We sell mountain bikes and parts to trail riders, and want our own clipless pedal in place of a bought-in one.
This request covers the right-hand pedal.

1. It holds a two-bolt steel cleat. The cleat is 33 mm long between its end tabs. Each tab is 8 mm wide and stands out 2 mm, with corners rounded to 1 mm. The shoe's tread is 7 mm high.
2. The rider steps in without looking, however the pedal happens to hang.
3. Turning the heel either way frees the shoe at 12 to 18°. The release torque can be set from 8 to 18 Nm.
4. The rider sets it with a pocket tool, can read the setting, and finds it unchanged after a rough ride.
5. It carries 1,500 N downward at the cleat's centre. It holds 400 N of upward pull, all of it on either end of the cleat, at the lightest setting too.
6. It screws into a crank with a 9/16 inch x 20 TPI right-hand thread, 12 mm deep, at 35 Nm. Workshops use a 15 mm pedal spanner or a 6 mm hexagon key.
7. A shoe 100 mm wide, centred on the cleat, clears the crank's face. The cleat's centre is at most 65 mm from that face.
8. Outside the crank it is at most 95 mm long, 75 mm front to back and 42 mm high. It weighs at most 210 g.
9. It works in mud and rain and is hosed down afterwards. End play stays within 0.2 mm, and if it grows, a workshop can cure it with a new part.
10. We need 60,000 a year at a works cost of no more than €13 each.
11. The maker is a bicycle-component factory. Every different piece costs it a tool and a stock line, so it will make at most 15. Assembly is by hand, with no filing, shimming or matching of pieces.

---

**What the foot does to the pedal**

I measure along the spindle from the cleat's centre. The crank's face is 55 mm inboard, so a 100 mm shoe clears it by 55 − 50 = 5 mm.

- Standing: 1,500 N at 55 mm puts 82.5 Nm on the crank joint.
- Pulling up: 400 N, at worst all on one end of the cleat.
- Twisting: the heel must open the catch, while a straight pull must not.

**Which way up, and how much room**

| Question | Chosen | Weighed against it | Why that loses |
|---|---|---|---|
| Stepping in blind | two identical bindings, half a turn apart | one binding with a counterweight | the rider can still meet the blank side |
| Foot support | shoe tread on the binding's feet and, as the rubber gives, on body pads 1 mm lower | a cage round the bindings | the bindings take 67 of 75 mm, leaving 4 mm at each end |
| Closing force | torsion springs round the jaw's pin | compression spring behind the jaw | it has the same 4 mm |
| Catches | steel sheet, screwed or pinned on | lips cast with the body | a steel cleat would wear aluminium lips, and the whole body would be scrap |
| Outer bearing | needles | a second 5 x 13 x 4 mm ball bearing | its static rating is well under the 1,150 N it would carry |

Using the same binding twice also keeps the made pieces to 13.

**Carrying 1,500 N inside a slim body**

A bush is centred 23 mm inboard of the cleat and a needle bearing 7 mm outboard. The needles carry 1,500 × 23/30 = 1,150 N, against a static rating of about 2,950 N. The bush carries 350 N, or 350/(10 × 10) = 3.5 MPa. A bush at the outer end would stand the load too, but it would rub under three quarters of the rider's weight.

Outside the crank, the spindle's nominal bending stress peaks where its 9.96 mm journal begins, 32.3 mm from the load. There, 1,500 × 32.3/97 mm³ = 500 MPa. An 8 mm journal would see 960 MPa, too near the roughly 1,150 MPa strength of a case-hardened core. Long 15 mm blends lead into the journal and the 7 mm needle race. Inside the crank, the 12.5 mm thread relief sees 82,500/192 = 430 MPa, before its 0.5 mm corner radii and the tightening add to it. That notch, and fatigue along the whole spindle, must still be worked out.

A small ball bearing takes the thrust. A locknut clamps its inner ring and a slotted lock ring its outer one. End play is then the bearing's own, with nothing to shim, and both unscrew for service.

**Holding a pull but yielding to a twist**

The cleat's nose goes under a fixed front hook. Its tail pushes back a sprung jaw, which snaps over it. Both lips have level undersides 16 mm above the spindle's axis.

The jaw's pin lies almost under its lip. The lip's edge is at most 0.3 mm ahead of the pin, so a straight pull opens it with at most 400 × 0.3 = 120 Nmm. Further back, the pull closes it. At the lightest setting the two springs give an estimated 2 × 40 Nmm/° × 4° = 320 Nmm.

A twist works differently. After about 5° the tab climbs one of two 35° cams in the jaw's skirt and pushes the lip back. The jaw swings 13°, which moves the lip 12.3 × sin 13° = 2.8 mm; the tab reaches at most 2 mm under it. Toes and heels on the jaw meet the body at both ends of the swing, so the springs can't be overwound.

**A setting that stays put**

An M4 screw passes through the jaw's tail into a nut plate, whose wings press the springs' legs. The plate moves 3.6 mm. Its pointer runs in a window with ticks beside it, and the jaw's roof, close above the wings, stops it turning. A square under the screw's head rides over a 0.3 mm bead on the tail, four clicks a turn: 3.6/0.7 × 4 gives 20 settings.

**Mud, water and the sole**

The hook's arch is open and the jaw has mud holes. The tread stands on the hook's feet, 11.7 mm above the axis, so the sole lies at 18.7 mm. The hook's top is at 18.2 mm and the jaw's at about 18.4 mm, so neither lip lifts the shoe until the rubber has given 0.3 mm. At the 1 mm that brings in the pads, the sole rests on both lips, so release must be tried under load too; if it sticks, the pads must rise to take the load before the lips do. A rubber dust seal and a lip seal shut the crank end, and a soft cap shuts the outer end.

**Making 60,000 for €13**

The cost aim rules out machining the body and catches from solid. At this volume casting dies and press tools pay.

| Piece | Material | Process and what it asks |
|---|---|---|
| Body | aluminium A380 | die-cast, bored, drilled, tapped, painted; 2° draft, bore cored by two slides |
| Spindle | steel 16MnCr5 | cold-formed, turned, case-hardened between threads, ground, phosphated; steps fall away from the hexagon |
| Hook, jaw | steel C45 | blanked, formed, annealed, struck again, hardened, electrocoated; one 2.2 mm thickness |
| Hook screw, tension screw, pivot pin | bolt steel 23MnB4 | headed, thread-rolled, hardened, zinc-plated |
| Nut plate | steel 42CrMo4 | metal injection-moulded, tapped, plated; a flat face to sinter on |
| Inner and outer springs | spring steel | coiled from flat-sided wire, stress-relieved |
| Lock ring | aluminium 6061-T6 | turned from bar, slotted |
| Dust seal | NBR | compression-moulded; shallow ribs that strip |
| End cap | TPU | injection-moulded; a soft barb that strips |

Bought: wrapped bush 10 x 12 x 10, lip seal 10 x 16 x 4, needle bearing HK 0709, ball bearing 695 and an M5 locknut.

**Putting it together**

1. Press the bush, then the lip seal, into the body from the crank end, and the needle bearing from the outer end.
2. Join jaw, nut plate and tension screw. Pinch the screw's tip oval so that it can't leave the plate, then lay in the springs.
3. Set this group between the body's lugs. Screw the pivot pin through ears and coils from the crank side, with threadlocker. Repeat on the other face.
4. Screw on both hooks with threadlocker.
5. Slide in the greased spindle with its dust seal.
6. Fit the ball bearing, locknut, lock ring and cap.

**Check against the brief**

| Need | Verdict |
|---|---|
| 1 Cleat and tread | Met as drawn: the rear tab reaches 1.8 mm under the jaw's lip, and the 7 mm tread holds the sole 0.3 mm above the jaw; to be tried with production cleats |
| 2 Blind step-in | Met with either face up; stepping onto an edge to be tested |
| 3 Release angle | To be tested; about 13.5° estimated |
| 3 Release torque | Missed at the firm end: about 6.5 to 12.5 Nm estimated, not 18 |
| 4 Setting | Tool and scale met: 3 mm key, ticks, 20 clicks; holding on rough ground to be tested |
| 5 Downward load | Met in the needles: 1,150 N of about 2,950 N; not yet shown in the spindle, for want of its fatigue and thread relief sums; casting and ball bearing to be tested, the bearing's share of the load first being worked out from the clearances |
| 5 Upward pull | To be tested; the jaw's lip is estimated at 920 MPa of about 1,350 as drawn, and at more once widened, so the wider lip needs its own sum |
| 6 Crank and tools | Met: thread and relief 12 mm long together, 15 mm hexagon, 6 mm socket; 35 Nm to be tested |
| 7 Stance | Met: 55 mm of at most 65 mm, 5 mm of shoe clearance |
| 8 Size | Met as drawn: about 84 x 67 x 37 mm outside the crank, within 95 x 75 x 42 mm; 68 mm front to back with both jaws open |
| 8 Mass | Met as drawn: 187 g of at most 210 g; to be weighed again with the wider jaw and hook |
| 9 Mud and washing | To be tested |
| 9 End play and service | About 0.1 mm expected, to be tested; the ball bearing comes out once its ring and nut are unscrewed |
| 10 Cost | Not costed; cast, pressed and repeated pieces serve it, but pieces and assembly must be priced against €13 before tooling |
| 11 Pieces and assembly | Met: 13 made pieces of at most 15, nothing filed, shimmed or matched |

The torque shortfall comes from the compact jaw. The springs already reach an estimated 1,280 MPa with the jaw fully open. Scaling that to 18 Nm gives 1,280 × 18/12.5 = 1,840 MPa, too close to the wire's 1,950 MPa, and the coils already fill the room between the ears. So jaw, pin, lugs and hook must be widened for longer coils of thicker wire, at some cost in mass; the hook's screws stand just outside the springs' legs. The nut plate's travel must be worked out with them, as stiffer springs alone would lift the light end to 6.5 × 18/12.5 = 9.4 Nm, above the 8 Nm asked.

Release also depends on the cleat. A square-cornered tab would come free at about 10.5°, and a square tab 3 mm long might not come free at all. To spare riders a fall, the pedal's instructions must name the cleat it takes, with its rounded 2 mm tabs, and rule out all others. The notch must be tried with real cleats before the jaw's tool is cut. Paint will wear off the jaw's toes and ears, which slightly lowers the spring preload.

The model below still has the narrow jaw and hook. The wider ones must be in it before any tool is ordered.

design.py (build123d, millimetres) builds the pieces and their assembly, and ends with product, the parts list, where each made piece names the folder of its shop programs. Its other words: bodies: what moves as one, the first standing still; joins: how the copies of a body hold; joints: a tree, each at 0 in the pose drawn; holds_by: the pair that keeps a setting, or hand, or load; stops: copies that meet at the end of a range; followers: pushed along until they touch; springs: their two ends; order: each copy with the way it comes from, and how far; show: about six seconds of the product at work; stands: false if it is held, hung or bolted down; mounted: what a wall, door or bench holds; set: formed after fitting; part_of: the larger machine; carries: the load of its use; yearly: how many are made in a year; spec: the ratings, loads, sizes and flows of such a product.

FILE: design.py
"""Two-sided clipless mountain bike pedal, right side."""
from math import acos, atan2, cos, degrees, hypot, pi, radians, sin, tan

from build123d import *


# Body, spindle and hook share one origin, the cleat centre on the axis; x points outboard, y forward.
# An outline is a list of corners (x, y, radius).
AXIS_Z, PLAY = 18.4, 0.05
SIDES = [Rot(X=0), Rot(X=180)]  # the upper and the lower binding

# Spindle
CRANK_X = -55
CRANK_D, CRANK_PITCH, CRANK_L = 14.29, 1.27, 12  # pedal thread 9/16 inch x 20 TPI
RELIEF_D, RELIEF_L, RELIEF_R = 12.5, 2, 0.5  # below the thread's root, so that the flange meets the crank
FLANGE_D, FLANGE_L = 18.4, 1.5
HEX_AF, HEX_D, HEX_X, HEX_END, HEX_CHAMFER, HEX_TURN = 15, 17, -52.6, -44.4, 1.1, 45  # 15 mm pedal spanner
NECK_D, NECK_R, NECK_END = 12.5, 1, -39.4
JOURNAL_D, JOURNAL_X, JOURNAL_END, JOURNAL_PLAY, BLEND_R = 10, -34, -17.5, 0.04, 15
KEY_PLAY = 0.05  # in every hexagon socket
END_KEY, END_KEY_DEPTH = 6 + KEY_PLAY, 10  # 6 mm hexagon key, ISO 2936
TIP_D, TIP_PITCH, TIP_END, TIP_RELIEF_D, TIP_RELIEF_L = 5, 0.8, 23.5, 3.8, 2  # M5

# Bearings, seals and cap. Bush and needles carry the rider; the ball bearing takes the thrust
LIP_SEAL_D, LIP_SEAL_X, LIP_SEAL_L = 16, -32.2, 4
BUSH_D, BUSH_X, BUSH_L = 12, -28, 10  # wrapped bush, ISO 3547
RACE_D, NEEDLE_D, NEEDLE_X, NEEDLE_L = 7, 11, 2.5, 9  # drawn cup needle bearing HK 0709, ISO 3245
NEEDLE_SEAT_D = NEEDLE_D - 0.025  # R6, the seat of a drawn cup in aluminium
BEARING_D, BEARING_X, BEARING_L = 13, 12, 4  # sealed ball bearing 695
BEARING_END = BEARING_X + BEARING_L
TIP_X = BEARING_END - 0.7  # the thread's relief begins under the bearing
RING_D, RING_PITCH, RING_L, RING_TAP_X = 14, 1, 4.5, 15.5  # M14 x 1
RING_BORE, RING_NOSE, RING_NOSE_L = 10, 12.6, 0.4
SLOT_W, SLOT_DEPTH = 2.5, 1.2  # for a peg socket, which passes over the nut
SEAL_R, SEAL_L = 8.2, 9.4
SEAL_RIBS = [(0, SEAL_R, 0.4), (1, SEAL_R, 0.4), (1.2, 7.6, 0), (1.5, 7.6, 0), (1.7, SEAL_R, 0.4), (2.7, SEAL_R, 0.4),
             (3.1, 7.4, 0.4), (4.7, SEAL_R, 1)]
SEAL_BORE, SEAL_LIP = NECK_D - 0.5, [(SEAL_L, SEAL_R, 0.4), (SEAL_L, SEAL_R - 1, 0), (6, SEAL_R - 1, 0)]
CAP_D, CAP_SEAT_D, CAP_X, CAP_WALL, CAP_H = 16, 16.2, 25, 1.4, 3.6
CAP_BORE, SKIRT_D, SKIRT_L, CATCH_D, CATCH_X, CATCH_L = 14.2, 14.6, 4.3, 15.4, 20.5, 2.1

# Body: a barrel and a tube round the spindle; on each face two pads with seats for the hook, and two lugs for the jaw
DRAFT = 2
MOUTH_X, SEAL_FLOOR = -37.2, LIP_SEAL_X + LIP_SEAL_L
MOUTH_D, BUSH_MOUTH_D, NEEDLE_MOUTH_D = 16.7, 12.9, 11.5  # lead-ins of 30 degrees
PAD_Z, SEAT_Z, FLANK_Z = 10.7, 9.5, 6.7
SCREW_X, SCREW_Y = 17, 11
PIVOT_Y, PIVOT_Z = -17, 3.7
LUG_X, LUG_W, LUG_Z, CHEEK_X, CHEEK_DRAFT, CHEEK_DROOP = 16.6, 3.5, 8.3, 24, 8, 11
BOSS_X, LEG_WALL_Y, HEEL_WALL_Y = 13.8, 8, 14.8  # walls for the springs' legs and the jaw's heels
EAR_ROOM_R, LEDGE_Z = 4.7, 3  # ledges for the jaw's toes
BARREL = [(MOUTH_X, 0, 0), (MOUTH_X, 10.3, 0.5), (-17.2, 10.3, 0.5), (-17.2, 0, 0)]
TUBE = [(-35, 0, 0), (-35, 7.3, 0), (-6, 7.3, 20), (4, 7.8, 1.5), (5.5, 9.1, 2), (22, 9.1, 0), (22, 0, 0)]
FLANK = [(-34.2, -7.3, 4.2), (-17, -7.3, 0), (-17, 7.3, 0), (-34.2, 7.3, 4.2)]
BOSS = [(8.4, LEG_WALL_Y, 1.5), (BOSS_X, LEG_WALL_Y, 0), (BOSS_X, HEEL_WALL_Y, 1.2), (17.2, HEEL_WALL_Y, 0),
        (17.2, 17, 1), (22.2, 16, 4), (23.8, 10, 3)]
INNER_PAD = [(-x, y, r) for x, y, r in BOSS] + [(-28, 4.9, 5), (-31.8, 4.9, 1.2), (-31.8, -4.9, 1.5),
                                                (-16.7, -4.9, 1.2), (-16.4, -1, 4), (-7.6, 3.6, 2)]
OUTER_PAD = BOSS + [(29.8, 2.3, 2), (26.4, -4.5, 8), (25.6, -9, 2), (17.6, -9, 1.2), (17.3, -6, 2),
                    (14, -1, 12), (7.4, 2.4, 1.5)]
SEAT = [(10.9, 22, 0), (10.9, 3.9, 1.5), (16.6, 2.4, 2.8), (26, 11.8, 0), (26, 22, 0)]
LEDGE = [(BOSS_X, 0, 0), (BOSS_X, -12.2, 0.5), (18, -12.2, 0), (18, 0, 0)]
LUG = [(-21.9, LUG_Z, 4.5), (-21.9, -1.8, 4.6), (0, -1.8, 0)]
CHEEK = [(12, 4.2, 0), (-4.4, 4.2, 4.2), (-4.4, -4.8, 4.6), (12, -4.8, 0)]  # about the pivot
CORED = [(BUSH_X + BUSH_L, 5.4, 0), (NEEDLE_X, 4.6, 0)]  # the bore between the bearings

# Hook and jaw hold a two-bolt cleat, 33 long, with a tab 8 wide and 2 long, its corners rounded to 1, at each end.
# The shoe's tread, 7 high, stands on the hook's feet and the pads, so that the sole clears both lips

# Hook and its screws
HOOK_T, ARCH_Z, ARCH_X, ARCH_LEAN, ARCH_CURVE, GUIDE_Z = 2.2, 18.2, 11.9, 15, 19, 16.3
LEG_Y, LANCE_Y, LIP_Y, CURVE_Y = 8.8, 13.9, 14.1, 16.5
FOOT_Z = SEAT_Z + HOOK_T
FEET = [Pos(x, SCREW_Y, FOOT_Z) for x in (-SCREW_X, SCREW_X)]
HOOK = [(0, 17.8, 5), (4.2, LIP_Y, 0), (6.3, LIP_Y, 0), (6.3, 12.5, 1), (10, 10.3, 0), (12, LEG_Y, 0), (11.2, LEG_Y, 0),
        (11.2, 4.2, 1.2), (16.5, 2.8, 2.5), (27.5, 13.8, 5.5), (12.5, 18, 3), (4.5, 23.1, 8)]
SCREW_D, SCREW_PITCH, SCREW_HOLE = 4, 0.7, 4.5  # M4
HOOK_SCREW_L, TAP_DEPTH, DRILL_DEPTH = 8, 6.9, 8
HEAD_D, HEAD_RIM = 6.8, 0.3
SINK_D = HEAD_D + 2 * HEAD_RIM
HOOK_HEAD = [(0, 0, 0), (0, HEAD_D / 2, 0.2), (HEAD_RIM, HEAD_D / 2, 0), ((SINK_D - SCREW_D) / 2, SCREW_D / 2, 0)]
LOBES = [(r * cos(k * pi / 6), r * sin(k * pi / 6), 0.3) for k, r in enumerate([1.95, 1.15] * 6)]
LOBE_DEPTH = 1.1  # six-lobe socket no. 15, ISO 10664

# Jaw, about its pivot and with its top level
JAW_TILT, JAW_SWING = 22, 13
JAW_T, JAW_H, JAW_X, TAIL_Y, TAIL_X = 2.2, 14.9, 16.2, -11, 5.5
ARM_REAR, ARM_FRONT, EAR_R, EAR_HOLE = -3.5, 1.8, 4.2, 4.2
STOP_W, STOP_PLAY, TOE_L, HEEL_L = 3, 0.1, 8.2, 6.5
FRONT = [(0, 4.1, 15), (10.5, 6.6, 8), (20, 5.5, 0), (20, 14, 0)]  # it bends down to a skirt, and leads the cleat in
SKIRT_Z, FRONT_Z, SIDE_Y = 8.4, 4.6, 10
# A notch in the skirt, sized with the jaw shut, leaves a lip above the cleat's tab and a cam on either side of it.
# After 5 degrees of float the tab climbs a cam and pushes the lip off itself; it is free at about 13
LIP_Z, EDGE_Y, CAM, CAM_LEAN, CAM_Y, CREST_X, CREST_Y = ARCH_Z - HOOK_T - PIVOT_Z, 0.3, 35, 8, -3.3, 10.9, 2.5
CREST = [(CREST_X, CREST_Y, 2), (14, CREST_Y, 0), (14, 6, 0)]
LAND_Y, LAND = 4.6, [(6, 11.1, 0), (9.5, 8, 0)]  # it blunts the cams' inner edges
BEAD_H = 0.3  # a bead down the tail, over which the tension screw clicks
BEAD = [(0.9, 0, 0), (0.3, -BEAD_H, 0)]
JAW_SECTION = [(JAW_X, -14, 0), (JAW_X, 7.2, 5), (10.1, JAW_H, 5)]
JAW_SIDE = [(-12, 16, 0), (-12, 0, 0), (-8, 0, 0), (-8, 10.5, 0), (ARM_REAR, 10.5, 0), (ARM_REAR, 0, 0),
            (ARM_FRONT, 0, 0), (ARM_FRONT, SKIRT_Z, 1.5), (8, SKIRT_Z, 0), (8, 16, 0)]
JAW_PLAN = [(TAIL_X, -12, 0), (TAIL_X, ARM_REAR, 5), (13.8, ARM_REAR, 0), (13.8, -7, 0), (18, -7, 0), (18, 9, 0)]
TAIL = [(TAIL_X, 2.8, 4.5), (TAIL_X, JAW_H, 0)]
WINDOW = [(1.8, -7, 1), (1.8, 1.2, 1)]
MUD_HOLE = [(1.7, 1.8, 1), (8.3, -1.9, 1.5), (9, 2.9, 1.8)]
TICKS, TICK_PITCH, TICK_X, TICK_Y, TICK_L, TICK_W, TICK_DEPTH = 5, 1.3, 3.1, -2.7, 1.6, 0.6, 0.25

# Pivot pin, adjuster and springs
PIN_D, PIN_HOLE = 3.9, 4
PIN_X, PIN_L, PIN_THREAD_L = -23.9, 45, 6.6  # M5 under a countersunk head
PIN_HEAD_D, PIN_KEY, PIN_KEY_DEPTH, PIN_NECK_D, PIN_NECK_L = 6.2, 2.5 + KEY_PLAY, 2, 5.1, 1.6
PIN_HEAD = [(0, 0, 0), (0, PIN_HEAD_D / 2, 0.2), (HEAD_RIM, PIN_HEAD_D / 2, 0),
            (HEAD_RIM + (PIN_HEAD_D - TIP_D) / 2, TIP_D / 2, 0)]
PIN_SINK_D = PIN_HEAD_D + 2 * (HEAD_RIM + PIN_X + CHEEK_X)
PIN_HOLE_L = PIN_L + 0.2  # the head seats before the tip reaches the drill's point
ADJUST_Z, BUTTON_D, BUTTON_H = 7.4, 7.8, 2.8
CLICK_AF, CLICK_D, CLICK_H = 4.2, 5.8, BEAD_H + 0.1  # a square under the head, whose corners ride the bead
BUTTON = [(-BUTTON_H, 0, 0), (-BUTTON_H, 2.2, 0), (-2, 3.4, 2.5), (-0.9, BUTTON_D / 2, 0.3),
          (-CLICK_H, BUTTON_D / 2, 0.2), (-CLICK_H, CLICK_D / 2, 0), (0, CLICK_D / 2, 0), (0, SCREW_D / 2, 0)]
ADJUST_L, BUTTON_KEY, KEY_DEPTH = 12, 3 + KEY_PLAY, 1.7  # 3 mm hexagon key, ISO 2936
STAKE_AT, STAKE_W = 11.2, 4.6  # the last turn of its thread is pinched oval
PLATE_Y, PLATE_T, POINTER_W = -3.6, 2, 2.6
NUT_R, COLLAR_L, WING_X, WING_Z = 2.8, 3.4, 5.5, 9.5
COLLAR = [(NUT_R, 3.8, 2), (NUT_R, 11.2, 1)]
PLATE_TOP = JAW_H - JAW_T - PLAY
PLATE = [COLLAR[0], (NUT_R, WING_Z, 0.3), (WING_X, WING_Z, 0.5), (WING_X, PLATE_TOP, 1.3),
         (POINTER_W / 2, PLATE_TOP, 0.3), (POINTER_W / 2, JAW_H, 0.8)]
WIRE, WIRE_W, WIRE_EDGE, COIL_R, COIL_X, TURNS = 2, 1.9, 0.4, 3.75, 3.95, 4
COIL_PITCH = 2.1  # the wire swells to 2.05 inside the coil
COIL_SEAT = Vector(0, COIL_R - (WIRE + PIN_D) / 2 - PLAY, 0).rotate(Axis.X, 215)  # it bears on the pin
OUTER_LEG_AT, INNER_LEG_L, SHOE_L, SHOE_R = 27, 11, 3, 4  # the outer leg's end lies flat on the body
SHOE_TURN = OUTER_LEG_AT - DRAFT
LEG_ROOT = Vector(0, PIVOT_Y, PIVOT_Z) + COIL_SEAT + Vector(0, COIL_R, 0).rotate(Axis.X, OUTER_LEG_AT)
LEG_WALL = Plane((0, -LEG_WALL_Y, 0), z_dir=Vector(0, -1, 0).rotate(Axis.X, DRAFT))
OUTER_LEG_L = (LEG_WALL.to_local_coords(LEG_ROOT).Z - WIRE / 2) / sin(radians(SHOE_TURN))
SHOE = Vector(0, SHOE_L).rotate(Axis.Z, -SHOE_TURN)
OUTER_LEG = [Vector(COIL_R, 0), Vector(COIL_R, -OUTER_LEG_L), Vector(COIL_R, -OUTER_LEG_L) - SHOE]
PRELOAD = 17  # degrees as set; 4 to 20 over the scale, once coils and ears have settled on the pin
WING = Vector(0, PLATE_Y, WING_Z).rotate(Axis.X, JAW_TILT) - COIL_SEAT
INNER_LEG_AT = degrees(atan2(WING.Z, WING.Y) - acos((COIL_R + WIRE / 2) / WING.length))
COIL_TURN = TURNS * 360 + INNER_LEG_AT - OUTER_LEG_AT
COIL_L = COIL_PITCH * COIL_TURN / 360


def rounded(corners):
    """The face inside an outline."""
    with BuildSketch() as face:
        with BuildLine():
            FilletPolyline([c[:2] for c in corners], radius=[c[2] for c in corners], close=True)
        make_face()
    return face.sketch


def both_sides(corners):
    """A whole outline from its right half."""
    return corners + [(-x, y, r) for x, y, r in reversed(corners) if x]


def turned(corners):
    """An outline revolved about the x axis."""
    with BuildPart() as solid:
        with BuildSketch():
            add(rounded(corners))
        revolve(axis=Axis.X)
    return solid.part


def tip(length, d):
    """The outline of a chamfered shank's end."""
    return [(length - 0.5, d / 2, 0), (length, d / 2 - 0.5, 0), (length, 0, 0)]


def drafted(corners, height, edge=0.0, angle=DRAFT):
    """A block with draft and a rounded top edge."""
    with BuildPart() as block:
        with BuildSketch():
            add(rounded(corners))
        extrude(amount=height)
        draft(block.faces().sort_by(Axis.Z)[1:-1], Plane.XY, angle)
        if edge:
            fillet(block.faces().sort_by(Axis.Z)[-1].edges(), edge)
    return block.part


def cheek(droop, taper, edge):
    """The swelling on the outside of a lug, round the pivot pin's end."""
    with BuildPart() as swelling:
        root = Plane((LUG_X + 2, PIVOT_Y, PIVOT_Z), x_dir=(0, 1, 0), z_dir=(1, 0, -tan(radians(droop))))
        with BuildSketch(root):
            add(rounded(CHEEK))
        extrude(amount=7.5)
        draft(swelling.faces().sort_by(Axis.X)[1:-1], root, taper)
        split(bisect_by=Plane((CHEEK_X, PIVOT_Y, 0), z_dir=(1, -0.05, 0.04)), keep=Keep.BOTTOM)
        fillet(swelling.faces().sort_by(Axis.X)[-1].edges(), edge)
    return swelling.part


def lug(root_z):
    """The arm that carries one end of a pivot pin, with a ledge inside."""
    with BuildPart() as arm:
        with BuildSketch(Plane.YZ.offset(LUG_X)):
            add(rounded([(0, root_z, 0), *LUG]))
        extrude(amount=LUG_W)
        draft(arm.faces().filter_by(Axis.X), Plane.XY, DRAFT)
        fillet(arm.faces().sort_by(Axis.X)[-1].edges(), 0.3)
        add(drafted(LEDGE, LEDGE_Z))
    return arm.part


def ear_room():
    """The room between the lugs in which the upper jaw's ears turn."""
    with BuildPart() as room:
        with Locations((0, PIVOT_Y, PIVOT_Z)):
            Cylinder(EAR_ROOM_R, 2 * LUG_X, rotation=(0, 90, 0))
        draft(room.faces().filter_by(Axis.X), Plane.XY, -DRAFT)
    return room.part


def body_outside():
    """The casting without bore and holes."""
    with BuildPart() as half:
        add(turned(TUBE))
        split(bisect_by=Plane.XY)
        for feature, blend in ((drafted(INNER_PAD, PAD_Z, 0.5), 1.2), (drafted(OUTER_PAD, PAD_Z, 0.5), 0.9),
                               (cheek(CHEEK_DROOP, CHEEK_DRAFT, 0.9), 1.5)):
            add(feature)
            fillet(half.edges(Select.NEW).sort_by(Axis.Z)[-1], blend)
        add(Pos(Z=FLANK_Z) * drafted(FLANK, PAD_Z - FLANK_Z - 0.3, angle=40))
        with BuildSketch(Plane.XY.offset(SEAT_Z)):
            add(rounded(SEAT))
            mirror(about=Plane.YZ)
        extrude(amount=HOOK_T, mode=Mode.SUBTRACT)
        add([lug(LUG_Z), lug(SEAT_Z).mirror(Plane.YZ)])  # the lugs' own roots have no blends
    with BuildPart() as outside:
        add(turned(BARREL))
        for side in SIDES:
            add(side * cheek(0, DRAFT, 0.5).mirror(Plane.YZ))
            fillet(outside.edges(Select.NEW).sort_by(Axis.X)[0], 1)
        add([half.part, half.part.rotate(Axis.X, 180, transform=True)])
        with Locations(*SIDES):
            add(ear_room(), mode=Mode.SUBTRACT)
    return outside.part


def drilled(d, depth):
    """A hole along x with the point of a 118 degree drill."""
    return turned([(0, 0, 0), (0, d / 2, 0), (depth, d / 2, 0), (depth + d / 2 / tan(radians(59)), 0, 0)])


def make_body():
    with BuildPart() as body:
        add(body_outside())
        add(turned([(BUSH_X + BUSH_L, 0, 0), *CORED, (NEEDLE_X, 0, 0)]), mode=Mode.SUBTRACT)
        for d, start, end in ((LIP_SEAL_D, MOUTH_X, SEAL_FLOOR), (BUSH_D, MOUTH_X, BUSH_X + BUSH_L),
                              (NEEDLE_SEAT_D, NEEDLE_X, CAP_X), (BEARING_D, BEARING_X, CAP_X),
                              (RING_D, RING_TAP_X, CAP_X), (CATCH_D, CATCH_X, CATCH_X + CATCH_L),
                              (CAP_BORE, CATCH_X, CAP_X), (CAP_SEAT_D, CAP_X, CAP_X + 6)):
            with BuildSketch(Plane.YZ.offset(start)):
                Circle(d / 2)
            extrude(amount=end - start, mode=Mode.SUBTRACT)
        for d, mouth_d, x, turn in ((LIP_SEAL_D, MOUTH_D, MOUTH_X, -90), (BUSH_D, BUSH_MOUTH_D, SEAL_FLOOR, -90),
                                    (NEEDLE_SEAT_D, NEEDLE_MOUTH_D, BEARING_X, 90)):
            with Locations(Pos(X=x) * Rot(Y=turn)):
                Cone(d / 2, mouth_d / 2, (mouth_d - d) / 2 / tan(radians(30)), mode=Mode.SUBTRACT,
                     align=(Align.CENTER, Align.CENTER, Align.MAX))
        with Locations(*SIDES):
            with Locations(*[foot * Pos(Z=-HOOK_T) * Rot(Y=90) for foot in FEET]):
                add(drilled(SCREW_D - SCREW_PITCH, DRILL_DEPTH), mode=Mode.SUBTRACT)
                Cylinder(SCREW_D / 2, 2 * TAP_DEPTH, rotation=(0, 90, 0), mode=Mode.SUBTRACT)
            with Locations((PIN_X, PIVOT_Y, PIVOT_Z)):
                add(drilled(PIN_HOLE, PIN_HOLE_L), mode=Mode.SUBTRACT)
                add(drilled(PIN_NECK_D, PIN_NECK_L), mode=Mode.SUBTRACT)
            with Locations(Pos(-CHEEK_X, PIVOT_Y, PIVOT_Z) * Rot(Y=-90)):
                CounterSinkHole(TIP_D / 2, PIN_SINK_D / 2, CHEEK_X - JAW_X, counter_sink_angle=90)
    return body.part


def spindle_head():
    """The outline of the spindle's flange and hexagon."""
    return [(CRANK_X, FLANGE_D / 2, 0.4), (CRANK_X + FLANGE_L, FLANGE_D / 2, 0.5), (HEX_X, HEX_D / 2, 0),
            (HEX_END - HEX_CHAMFER, HEX_D / 2, 0), (HEX_END, HEX_D / 2 - HEX_CHAMFER, 0)]


def spindle_shank(stock=0.0):
    """The outline from the hexagon to the tip; the stock is for grinding from the neck's end to the bearing's seat."""
    journal, race, seat = (d / 2 + stock for d in (JOURNAL_D - JOURNAL_PLAY, RACE_D, TIP_D))
    relief, thread = TIP_RELIEF_D / 2, TIP_X + TIP_RELIEF_L
    return [(HEX_END, NECK_D / 2, NECK_R), (NECK_END + 4 * stock, NECK_D / 2, 0), (JOURNAL_X, journal, BLEND_R),
            (JOURNAL_END, journal, 0), (NEEDLE_X - 1, race, BLEND_R), (BEARING_X + stock, race, 0.3),
            (BEARING_X + stock, seat, 0.2 + stock), (TIP_X, seat, 0), (TIP_X + 0.7, relief, 0.4),
            (thread - 0.6, relief, 0.4), (thread, TIP_D / 2, 0), *tip(TIP_END, TIP_D)]


def make_spindle():
    end, relief = CRANK_X - CRANK_L, CRANK_X - RELIEF_L
    thread = [(end, 0, 0), (end, CRANK_D / 2 - 1, 0), (end + 1, CRANK_D / 2, 0), (relief, CRANK_D / 2, 0),
              (relief, RELIEF_D / 2, RELIEF_R), (CRANK_X, RELIEF_D / 2, RELIEF_R)]
    with BuildPart() as spindle:
        add(turned(thread + spindle_head() + spindle_shank()))
        with BuildSketch(Plane.YZ.offset(HEX_X)):  # the flats end square to the axis
            Circle(FLANGE_D / 2)
            RegularPolygon(HEX_AF / 2, 6, major_radius=False, mode=Mode.SUBTRACT)
        extrude(amount=HEX_END - HEX_X, mode=Mode.SUBTRACT)
        with BuildSketch(Plane.YZ.offset(end)):
            RegularPolygon(END_KEY / 2, 6, major_radius=False)
        extrude(amount=END_KEY_DEPTH, mode=Mode.SUBTRACT)
    return spindle.part

def make_dust_seal():
    """Two ribs and a lip; the bore grips the spindle's neck, the lip presses into the body's mouth."""
    return turned([(0, SEAL_BORE / 2, NECK_R), *SEAL_RIBS, *SEAL_LIP, (5, SEAL_BORE / 2, 0)])

def make_lock_ring():
    """It screws into the body and clamps the ball bearing's outer ring."""
    with BuildPart() as collar:
        add(turned([(0, RING_BORE / 2, 0), (0, RING_NOSE / 2, 0), (RING_NOSE_L, RING_NOSE / 2, 0),
                    (RING_NOSE_L + (RING_D - RING_NOSE) / 2, RING_D / 2, 0), (RING_L, RING_D / 2, 0),
                    (RING_L, RING_BORE / 2, 0)]))
        with BuildSketch(Plane.YZ.offset(RING_L)):
            Rectangle(RING_D + 1, SLOT_W)
        extrude(amount=-SLOT_DEPTH, mode=Mode.SUBTRACT)
    return collar.part


def make_end_cap():
    """A soft plug: its closed skirt seals in the bore, its barb snaps into a groove, and a pick lifts it by the rim."""
    skirt, barb = SKIRT_D / 2, CATCH_X + CATCH_L - CAP_X
    bore = skirt - CAP_WALL
    with BuildPart() as cap:
        with BuildSketch():
            with BuildLine():
                TangentArc((CAP_H, 0), (1.2, CAP_D / 2), tangent=(0, 1))
                Polyline((1.2, CAP_D / 2), (0, CAP_D / 2), (0, skirt), (barb, skirt), (barb, CATCH_D / 2),
                         (barb - 0.4, CATCH_D / 2), (-SKIRT_L, skirt - 0.4), (-SKIRT_L, bore + 0.1), (0.9, bore))
                TangentArc((CAP_H - CAP_WALL, 0), (0.9, bore), tangent=(0, 1))
                Line((CAP_H - CAP_WALL, 0), (CAP_H, 0))
            make_face()
            fillet(vertices().sort_by_distance((0.9, bore))[0], 0.5)
        revolve(axis=Axis.X)
    return cap.part


def hook_form(inset=0.0):
    """The solid that the hook's outer face lies on; inset by the thickness, its inner face."""
    with BuildPart() as form:
        Box(60, LEG_Y, FOOT_Z - inset, align=(Align.CENTER, Align.MIN, Align.MIN))
        for start, end, top in ((LEG_Y, LANCE_Y, GUIDE_Z), (LANCE_Y, CURVE_Y, ARCH_Z)):  # lanced guides, then the arch
            with BuildSketch(Plane.XZ.offset(-end)) as section:
                add(rounded(both_sides([(30, 0, 0), (30, FOOT_Z, 0), (ARCH_X, FOOT_Z, HOOK_T / 2),
                                        (ARCH_X - (top - FOOT_Z) * tan(radians(ARCH_LEAN)), top, 1.5 * HOOK_T)])))
                offset(amount=-inset)
            extrude(amount=end - start)
        revolve(section.sketch, Axis((0, CURVE_Y, ARCH_Z - ARCH_CURVE), (-1, 0, 0)), 60)
    return form.part


def make_hook():
    with BuildPart() as hook:
        add(hook_form())
        add(hook_form(HOOK_T), mode=Mode.SUBTRACT)
        with BuildSketch(Plane.XY.offset(SEAT_Z - 1)):
            add(rounded(both_sides(HOOK)))
        extrude(amount=ARCH_Z, mode=Mode.INTERSECT)
        with Locations(*FEET):
            CounterSinkHole(SCREW_HOLE / 2, SINK_D / 2, counter_sink_angle=90)
    return hook.part


def jaw_form(inset=0.0):
    """The solid that the jaw's outer face lies on, with scale and bead; inset by the thickness, its inner face."""
    with BuildPart() as form:
        with BuildSketch(Plane.XZ.offset(-SIDE_Y)):
            add(rounded(both_sides(JAW_SECTION)))
            offset(amount=-inset)
        extrude(amount=SIDE_Y - TAIL_Y - inset)
        fillet(form.edges().group_by(Axis.Y)[0].sort_by(Axis.Z)[-1], 1.5 * JAW_T - inset)
        with BuildSketch(Plane.XY.offset(FRONT_Z)):
            add(rounded(both_sides(FRONT)))
            offset(amount=inset)
        extrude(amount=JAW_H, mode=Mode.SUBTRACT)
        fillet(form.edges(Select.NEW).sort_by(Axis.Z)[-1], 2 * JAW_T - inset)
        with BuildSketch(Plane.XY.offset(JAW_H)), Locations((0, TICK_Y)):
            with GridLocations(2 * TICK_X, TICK_PITCH, 2, TICKS):
                Rectangle(TICK_L, TICK_W)
        extrude(amount=TICK_DEPTH, both=True, mode=Mode.SUBTRACT)
        with BuildSketch(Plane.XY.offset(ADJUST_Z + BUTTON_D / 2)), Locations((0, TAIL_Y + inset)):
            add(rounded(both_sides(BEAD)))
        extrude(amount=JAW_SECTION[0][1] + inset - ADJUST_Z - BUTTON_D / 2)
    return form.part


def notch():
    """The room for the cleat's tab: level under the lip, and leaning so that the cams stand upright at the release."""
    with BuildPart() as room:
        for rear, height in ((CAM_Y, -9), (EDGE_Y, 3)):  # under the lip, and in front of it
            with BuildSketch(Plane.XY.rotated((-JAW_TILT, 0, 0)).offset(LIP_Z)):
                add(rounded(both_sides([(CREST_X - (CREST_Y - rear) / tan(radians(CAM)), rear, 0), *CREST])))
            extrude(amount=height, dir=Vector(0, 0, 1).rotate(Axis.X, -JAW_TILT - CAM_LEAN))
        with BuildSketch(Plane.XZ.offset(-LAND_Y)):
            add(rounded(both_sides(LAND)))
        extrude(amount=JAW_T)
    return room.part


def make_jaw():
    toe_z = LEDGE_Z - PIVOT_Z + STOP_PLAY
    heel_y = -HEEL_WALL_Y - PIVOT_Y - PIVOT_Z * tan(radians(DRAFT)) - STOP_PLAY
    with BuildPart() as jaw:
        add(jaw_form())
        add(jaw_form(JAW_T), mode=Mode.SUBTRACT)
        with BuildSketch(Plane.YZ) as side:  # arm and ear; the toe stops the jaw shut, the heel stops it open
            Circle(EAR_R)
            with Locations(Rot(Z=-JAW_TILT) * Pos(Y=toe_z)):
                RectangleRounded(TOE_L, STOP_W, 0.8, align=Align.MIN)
            with Locations(Rot(Z=DRAFT - JAW_TILT - JAW_SWING) * Pos(X=heel_y)):
                RectangleRounded(STOP_W, HEEL_L, 1.2, align=Align.MAX)
            add(rounded(JAW_SIDE))
            fillet([v for v in side.vertices() if abs(hypot(v.X, v.Y) - EAR_R) < 0.01], 0.8)
            Circle(EAR_HOLE / 2, mode=Mode.SUBTRACT)
        extrude(amount=20, both=True, mode=Mode.INTERSECT)
        with BuildSketch():  # the tail's width
            add(rounded(both_sides(JAW_PLAN)))
        extrude(amount=20, both=True, mode=Mode.INTERSECT)
        with BuildSketch(Plane.XZ.offset(BEAD_H - TAIL_Y)):  # end of the tail, and the hole for the tension screw
            Rectangle(2 * TAIL_X + 2, 2 * WING_Z)
            add(rounded(both_sides(TAIL)), mode=Mode.SUBTRACT)
            with Locations((0, ADJUST_Z)):
                Circle(SCREW_HOLE / 2)
        extrude(amount=-JAW_T - BEAD_H, mode=Mode.SUBTRACT)
        with BuildSketch(Plane.XY.offset(JAW_H)):
            add(rounded(MUD_HOLE))
            mirror(about=Plane.YZ)
            add(rounded(both_sides(WINDOW)))
        extrude(amount=-3 * JAW_T, mode=Mode.SUBTRACT)
        add(notch(), mode=Mode.SUBTRACT)
    return jaw.part


def make_nut_plate():
    """Its wings press the springs' inner legs, its pointer runs in the jaw's window, its collar stops on the tail."""
    with BuildPart() as plate:
        extrude(rounded(both_sides(PLATE)), -PLATE_T)
        extrude(rounded(both_sides(COLLAR)), COLLAR_L)
        with Locations((0, ADJUST_Z)):
            Hole(SCREW_D / 2)
    return plate.part


def make_inner_spring():
    """Flat-sided wire; the jaw winds it tighter as it opens."""
    with BuildPart() as spring:
        with BuildSketch(Plane.XZ) as wire, Locations((COIL_R, 0)):
            RectangleRounded(WIRE, WIRE_W, WIRE_EDGE)
        sweep(path=Edge.make_helix(COIL_PITCH, COIL_L, COIL_R), is_frenet=True)
        with BuildLine() as leg:
            FilletPolyline(OUTER_LEG, radius=SHOE_R)
        sweep(wire.sketch, leg.wire())
        extrude(Pos(Z=COIL_L) * Rot(Z=COIL_TURN) * wire.sketch, -INNER_LEG_L)
    return spring.part


def make_outer_spring():
    return mirror(make_inner_spring(), Plane.XY)


def make_hook_screw():
    with BuildPart() as screw:
        add(turned(HOOK_HEAD + tip(HOOK_SCREW_L, SCREW_D)))
        with BuildSketch(Plane.YZ):
            add(rounded(LOBES))
        extrude(amount=LOBE_DEPTH, mode=Mode.SUBTRACT)
    return screw.part


def make_tension_screw(staked=True):
    """The springs pull its head onto the jaw's tail; its tip is staked after fitting and keeps it in the nut plate."""
    with BuildPart() as screw:
        add(turned(BUTTON + [(STAKE_AT, SCREW_D / 2, 0), (STAKE_AT, 0, 0)]))
        with BuildSketch(Plane.YZ.offset(STAKE_AT)):
            Ellipse(STAKE_W / 2, SCREW_D**2 / STAKE_W / 2) if staked else Circle(SCREW_D / 2)
        extrude(amount=ADJUST_L - STAKE_AT)
        with BuildSketch(Plane.YZ):
            Circle(BUTTON_D / 2)
            Rectangle(CLICK_AF, CLICK_AF, mode=Mode.SUBTRACT)
        extrude(amount=-CLICK_H, mode=Mode.SUBTRACT)
        with BuildSketch(Plane.YZ.offset(-BUTTON_H)):
            RegularPolygon(BUTTON_KEY / 2, 6, major_radius=False)
        extrude(amount=KEY_DEPTH, mode=Mode.SUBTRACT)
    return screw.part


def make_pivot_pin():
    with BuildPart() as pin:
        add(turned([*PIN_HEAD, (PIN_THREAD_L, TIP_D / 2, 0), (PIN_THREAD_L + 0.5, PIN_D / 2, 0), *tip(PIN_L, PIN_D)]))
        with BuildSketch(Plane.YZ):
            RegularPolygon(PIN_KEY / 2, 6, major_radius=False)
        extrude(amount=PIN_KEY_DEPTH, mode=Mode.SUBTRACT)
    return pin.part


def ring(bore, d, length, edge=0.2):
    """A bought bush, lip seal or bearing, without its slit, lip, needles or balls"""
    with BuildPart() as part:
        with BuildSketch():
            Circle(d / 2)
            Circle(bore / 2, mode=Mode.SUBTRACT)
        extrude(amount=length)
        chamfer(part.edges().filter_by(GeomType.CIRCLE), edge)
    return part.part


def make_locknut():
    with BuildPart() as nut:
        add(turned([(0, TIP_D / 2, 0), (0, 4, 0), (0.5, 4.7, 0), (4.2, 4.7, 0), (4.7, 3.75, 0), (6.2, 3.75, 0.6),
                    (6.2, TIP_D / 2, 0)]), rotation=(0, -90, 0))
        with BuildSketch():
            RegularPolygon(4, 6, major_radius=False)
        extrude(amount=6.2, mode=Mode.INTERSECT)
    return nut.part


HOME = Pos(Z=AXIS_Z)
ALONG_X = Rot(Y=90)
FACES = [HOME * side for side in SIDES]
PIVOTS = [face * Pos(0, PIVOT_Y, PIVOT_Z) for face in FACES]
JAWS = [pivot * Rot(X=JAW_TILT) for pivot in PIVOTS]
COILS = {side: Pos(COIL_SEAT) * Plane.YZ.offset(side * (COIL_X + COIL_L)).location * Rot(Z=OUTER_LEG_AT)
         for side in (-1, 1)}

if __name__ == "__main__":
    hook, hook_screw, jaw, pin = make_hook(), make_hook_screw(), make_jaw(), make_pivot_pin()
    tension_screw, nut_plate = make_tension_screw(), make_nut_plate()
    inner_spring, outer_spring = make_inner_spring(), make_outer_spring()
    assembly = Compound(children=[
        HOME * Rot(X=HEX_TURN) * make_spindle(),  # Spindle-1
        HOME * Pos(X=HEX_END) * make_dust_seal(),  # Dust seal-1
        HOME * make_body(),  # Body-1
        HOME * Pos(X=LIP_SEAL_X) * ALONG_X * ring(JOURNAL_D - 0.6, LIP_SEAL_D + 0.2, LIP_SEAL_L),  # Lip seal-1
        HOME * Pos(X=BUSH_X) * ALONG_X * ring(JOURNAL_D, BUSH_D + 0.04, BUSH_L),  # Bush-1
        HOME * Pos(X=NEEDLE_X) * ALONG_X * ring(RACE_D + 0.03, NEEDLE_D, NEEDLE_L),  # Needle bearing-1
        HOME * Pos(X=BEARING_X) * ALONG_X * ring(TIP_D, 7.6, BEARING_L),  # Bearing inner ring-1
        HOME * Pos(X=BEARING_X) * ALONG_X * ring(8, BEARING_D, BEARING_L),  # Bearing outer ring-1
        HOME * Pos(X=BEARING_END) * make_lock_ring(),  # Lock ring-1
        HOME * Pos(X=BEARING_END) * ALONG_X * make_locknut(),  # Locknut-1
        HOME * Pos(X=CAP_X) * make_end_cap(),  # End cap-1
        *[face * hook for face in FACES],  # Hook
        *[face * foot * ALONG_X * hook_screw for face in FACES for foot in FEET],  # Hook screw
        *[place * jaw for place in JAWS],  # Jaw
        *[pivot * Pos(X=PIN_X) * pin for pivot in PIVOTS],  # Pivot pin
        *[place * Pos(0, TAIL_Y, ADJUST_Z) * Rot(Z=90) * tension_screw for place in JAWS],  # Tension screw
        *[place * Pos(Y=PLATE_Y) * Rot(X=90) * nut_plate for place in JAWS],  # Nut plate
        *[pivot * COILS[-1] * inner_spring for pivot in PIVOTS],  # Inner spring
        *[pivot * COILS[1] * outer_spring for pivot in PIVOTS],  # Outer spring
    ])


def point(place, *at):
    return (place * Pos(*at)).position


def way(place, *along):
    return point(place, *along) - place.position


TIGHT = TAIL_Y + JAW_T + COLLAR_L - PLATE_Y  # the nut plate's collar meets the tail
LOOSE = TAIL_Y + STAKE_AT - PLATE_T - PLATE_Y  # the nut plate meets the staked tip
LEAD = -SCREW_PITCH / 360  # clockwise draws the nut plate toward the tail
BINDINGS = list(enumerate(JAWS, 1))
INBOARD, OUTBOARD = [-1, 0, 0], [1, 0, 0]

product = {
    "name": "Two-sided clipless mountain bike pedal",
    "yearly": 60000,
    "pieces": {
        "Spindle": {"folder": "spindle", "material": "case-hardening steel 16MnCr5", "finish": "blackened steel"},
        "Body": {"folder": "body", "material": "aluminium A380", "finish": "black paint"},
        "Dust seal": {"folder": "dust_seal", "material": "rubber NBR", "finish": "black rubber"},
        "End cap": {"folder": "end_cap", "material": "TPU", "finish": "black plastic"},
        "Lock ring": {"folder": "lock_ring", "material": "aluminium 6061-T6", "finish": "aluminium"},
        "Hook": {"folder": "hook", "material": "steel C45", "finish": "black paint"},
        "Jaw": {"folder": "jaw", "material": "steel C45", "finish": "black paint"},
        "Hook screw": {"folder": "hook_screw", "material": "bolt steel 23MnB4", "finish": "zinc steel"},
        "Tension screw": {"folder": "tension_screw", "material": "bolt steel 23MnB4", "finish": "zinc steel",
                          "set": True},
        "Pivot pin": {"folder": "pivot_pin", "material": "bolt steel 23MnB4", "finish": "zinc steel"},
        "Nut plate": {"folder": "nut_plate", "material": "alloy steel 42CrMo4", "finish": "zinc steel"},
        "Inner spring": {"folder": "inner_spring", "material": "spring steel", "finish": "blackened steel"},
        "Outer spring": {"folder": "outer_spring", "material": "spring steel", "finish": "blackened steel"},
        "Lip seal": {"bought": "shaft lip seal 10 x 16 x 4", "material": "rubber NBR", "finish": "black rubber"},
        "Bush": {"bought": "wrapped plain bush 10 x 12 x 10", "material": "phosphor bronze", "finish": "bronze"},
        "Needle bearing": {"bought": "drawn cup needle bearing HK 0709, 7 x 11 x 9", "material": "bearing steel 100Cr6",
                           "finish": "steel", "grams": 2.3},
        "Bearing inner ring": {"bought": "BEARING 695"},
        "Bearing outer ring": {"bought": "BEARING 695"},
        "Locknut": {"bought": "ISO7040 M5"},
    },
    "bodies": {
        "spindle": ["Spindle-1", "Dust seal-1", "Bearing inner ring-1", "Locknut-1"],
        "body": ["Body-1", "Lip seal-1", "Bush-1", "Needle bearing-1", "Bearing outer ring-1", "Lock ring-1",
                 "End cap-1",
                 *[f"{piece}-{n}" for n in (1, 2) for piece in ("Hook", "Pivot pin", "Inner spring", "Outer spring")],
                 *[f"Hook screw-{n}" for n in (1, 2, 3, 4)]],
        **{f"{piece.lower()} {n}": [f"{piece}-{n}"] for piece in ("Jaw", "Tension screw", "Nut plate") for n in (1, 2)},
    },
    "joins": [["Dust seal-1", "Spindle-1", "press"], ["Lip seal-1", "Body-1", "press"], ["Bush-1", "Body-1", "press"],
              ["Needle bearing-1", "Body-1", "press"], ["End cap-1", "Body-1", "snap"],
              # Pins and hook screws hold by their threads; the glue is threadlocker, which a key undoes
              *[[f"Pivot pin-{n}", "Body-1", "glue"] for n in (1, 2)],
              *[[f"Hook screw-{n}", "Body-1", "glue"] for n in (1, 2, 3, 4)]],
    "joints": [
        {"name": "pedalling", "type": "hinge", "on": "spindle", "moves": "body", "at": HOME.position, "axis": OUTBOARD},
        *[{"name": f"release {n}", "type": "hinge", "on": "body", "moves": f"jaw {n}", "at": jaw.position,
           "axis": OUTBOARD, "range": [0, JAW_SWING]} for n, jaw in BINDINGS],
        *[{"name": f"pointer {n}", "type": "slide", "on": f"jaw {n}", "moves": f"nut plate {n}",
           "at": point(jaw, 0, PLATE_Y, ADJUST_Z), "axis": way(jaw, 0, 1, 0), "range": [TIGHT, LOOSE]}
          for n, jaw in BINDINGS],
        *[{"name": f"tension {n}", "type": "screw", "on": f"nut plate {n}", "moves": f"tension screw {n}",
           "at": point(jaw, 0, PLATE_Y, ADJUST_Z), "axis": way(jaw, 0, 1, 0), "pitch": SCREW_PITCH,
           "range": [LOOSE / LEAD, (TIGHT + BEAD_H) / LEAD], "holds_by": [f"Tension screw-{n}", f"Jaw-{n}"]}
          for n, jaw in BINDINGS],
    ],
    "stops": [
        *[{"joint": f"release {n}", "at": at, "between": [f"Jaw-{n}", "Body-1"]}
          for n in (1, 2) for at in (0, JAW_SWING)],
        *[{"joint": f"pointer {n}", "at": TIGHT, "between": [f"Nut plate-{n}", f"Jaw-{n}"]} for n in (1, 2)],
        *[{"joint": f"tension {n}", "at": LOOSE / LEAD, "between": [f"Tension screw-{n}", f"Nut plate-{n}"]}
          for n in (1, 2)],
    ],
    "followers": [{"joint": f"pointer {n}", "between": [f"Tension screw-{n}", f"Jaw-{n}"], "toward": 1}
                  for n in (1, 2)],
    "springs": [{"copy": f"{piece}-{n}", "from": ["body", point(pivot * COILS[side], OUTER_LEG[-1])],
                 "to": [f"nut plate {n}",
                        point(pivot * COILS[side] * Rot(Z=COIL_TURN), COIL_R, INNER_LEG_L, -side * COIL_L)]}
                for n, pivot in enumerate(PIVOTS, 1) for piece, side in (("Inner spring", -1), ("Outer spring", 1))],
    "order": [
        {"put": ["Body-1"]},
        {"put": ["Bush-1"], "from": INBOARD, "travel": 20},
        {"put": ["Lip seal-1"], "from": INBOARD, "travel": 12},
        {"put": ["Needle bearing-1"], "from": OUTBOARD, "travel": 30},
        *[step for n, jaw in BINDINGS for step in (
            {"group": f"binding {n}", "steps": [
                {"put": [f"Jaw-{n}"]},
                {"put": [f"Nut plate-{n}"], "from": way(jaw, 0, 0, -1), "travel": 25},
                {"put": [f"Tension screw-{n}"], "from": way(jaw, 0, -1, 0), "travel": 20},
                {"put": [f"Inner spring-{n}", f"Outer spring-{n}"], "from": way(jaw, 0, 0, -1), "travel": 25}]},
            {"put": [f"@binding {n}"], "from": way(jaw, 0, -0.3, 1), "travel": 35},
            {"put": [f"Pivot pin-{n}"], "from": INBOARD, "travel": 60})],
        *[step for n, face in enumerate(FACES, 1) for step in (
            {"put": [f"Hook-{n}"], "from": way(face, 0, 0, 1), "travel": 15},
            {"put": [f"Hook screw-{2 * n - 1}", f"Hook screw-{2 * n}"], "from": way(face, 0, 0, 1), "travel": 20})],
        {"group": "spindle", "steps": [{"put": ["Spindle-1"]},
                                       {"put": ["Dust seal-1"], "from": OUTBOARD, "travel": 70}]},
        {"put": ["@spindle"], "from": INBOARD, "travel": 65},  # it goes in greased
        *[{"put": copies, "from": OUTBOARD, "travel": 25} for copies in (
            ["Bearing inner ring-1", "Bearing outer ring-1"], ["Locknut-1"], ["Lock ring-1"], ["End cap-1"])],
    ],
    "show": [
        {"move": {"release 1": JAW_SWING}, "seconds": 0.7}, {"move": {"release 1": 0}, "seconds": 0.2},
        {"move": {"tension 1": 720}, "seconds": 1.5},
        {"move": {"pedalling": 180}, "seconds": 1},
        {"move": {"release 2": JAW_SWING}, "seconds": 0.7}, {"move": {"release 2": 0}, "seconds": 0.2},
        {"move": {"pedalling": 720}, "seconds": 2},
    ],

    "spec": {"size": [96, 67, 37], "grams": 187, "mates": [["Spindle-1", "9/16-20"]],
             "loads": [{"on": "Hook-1", "newtons": 400, "way": [0, 0, 1], "at": point(HOME, 0, 19, ARCH_Z - HOOK_T)},
                       {"on": "Jaw-1", "newtons": 400, "way": [0, 0, 1], "at": point(PIVOTS[0], 0, EDGE_Y - 1, LIP_Z)},
                       {"joint": "release 1", "newtons": 250}],
             # The foot drives each jaw through the cleat, which is no piece of the pedal
             "work": [{"drive": f"release {n}", "by": "foot", "out": f"release {n}", "travel": JAW_SWING}
                      for n in (1, 2)]},
    "carries": [{"on": ["Body-1"], "newtons": 1500}],

    "stands": False, "mounted": ["Spindle-1"], "part_of": "bicycle",
}
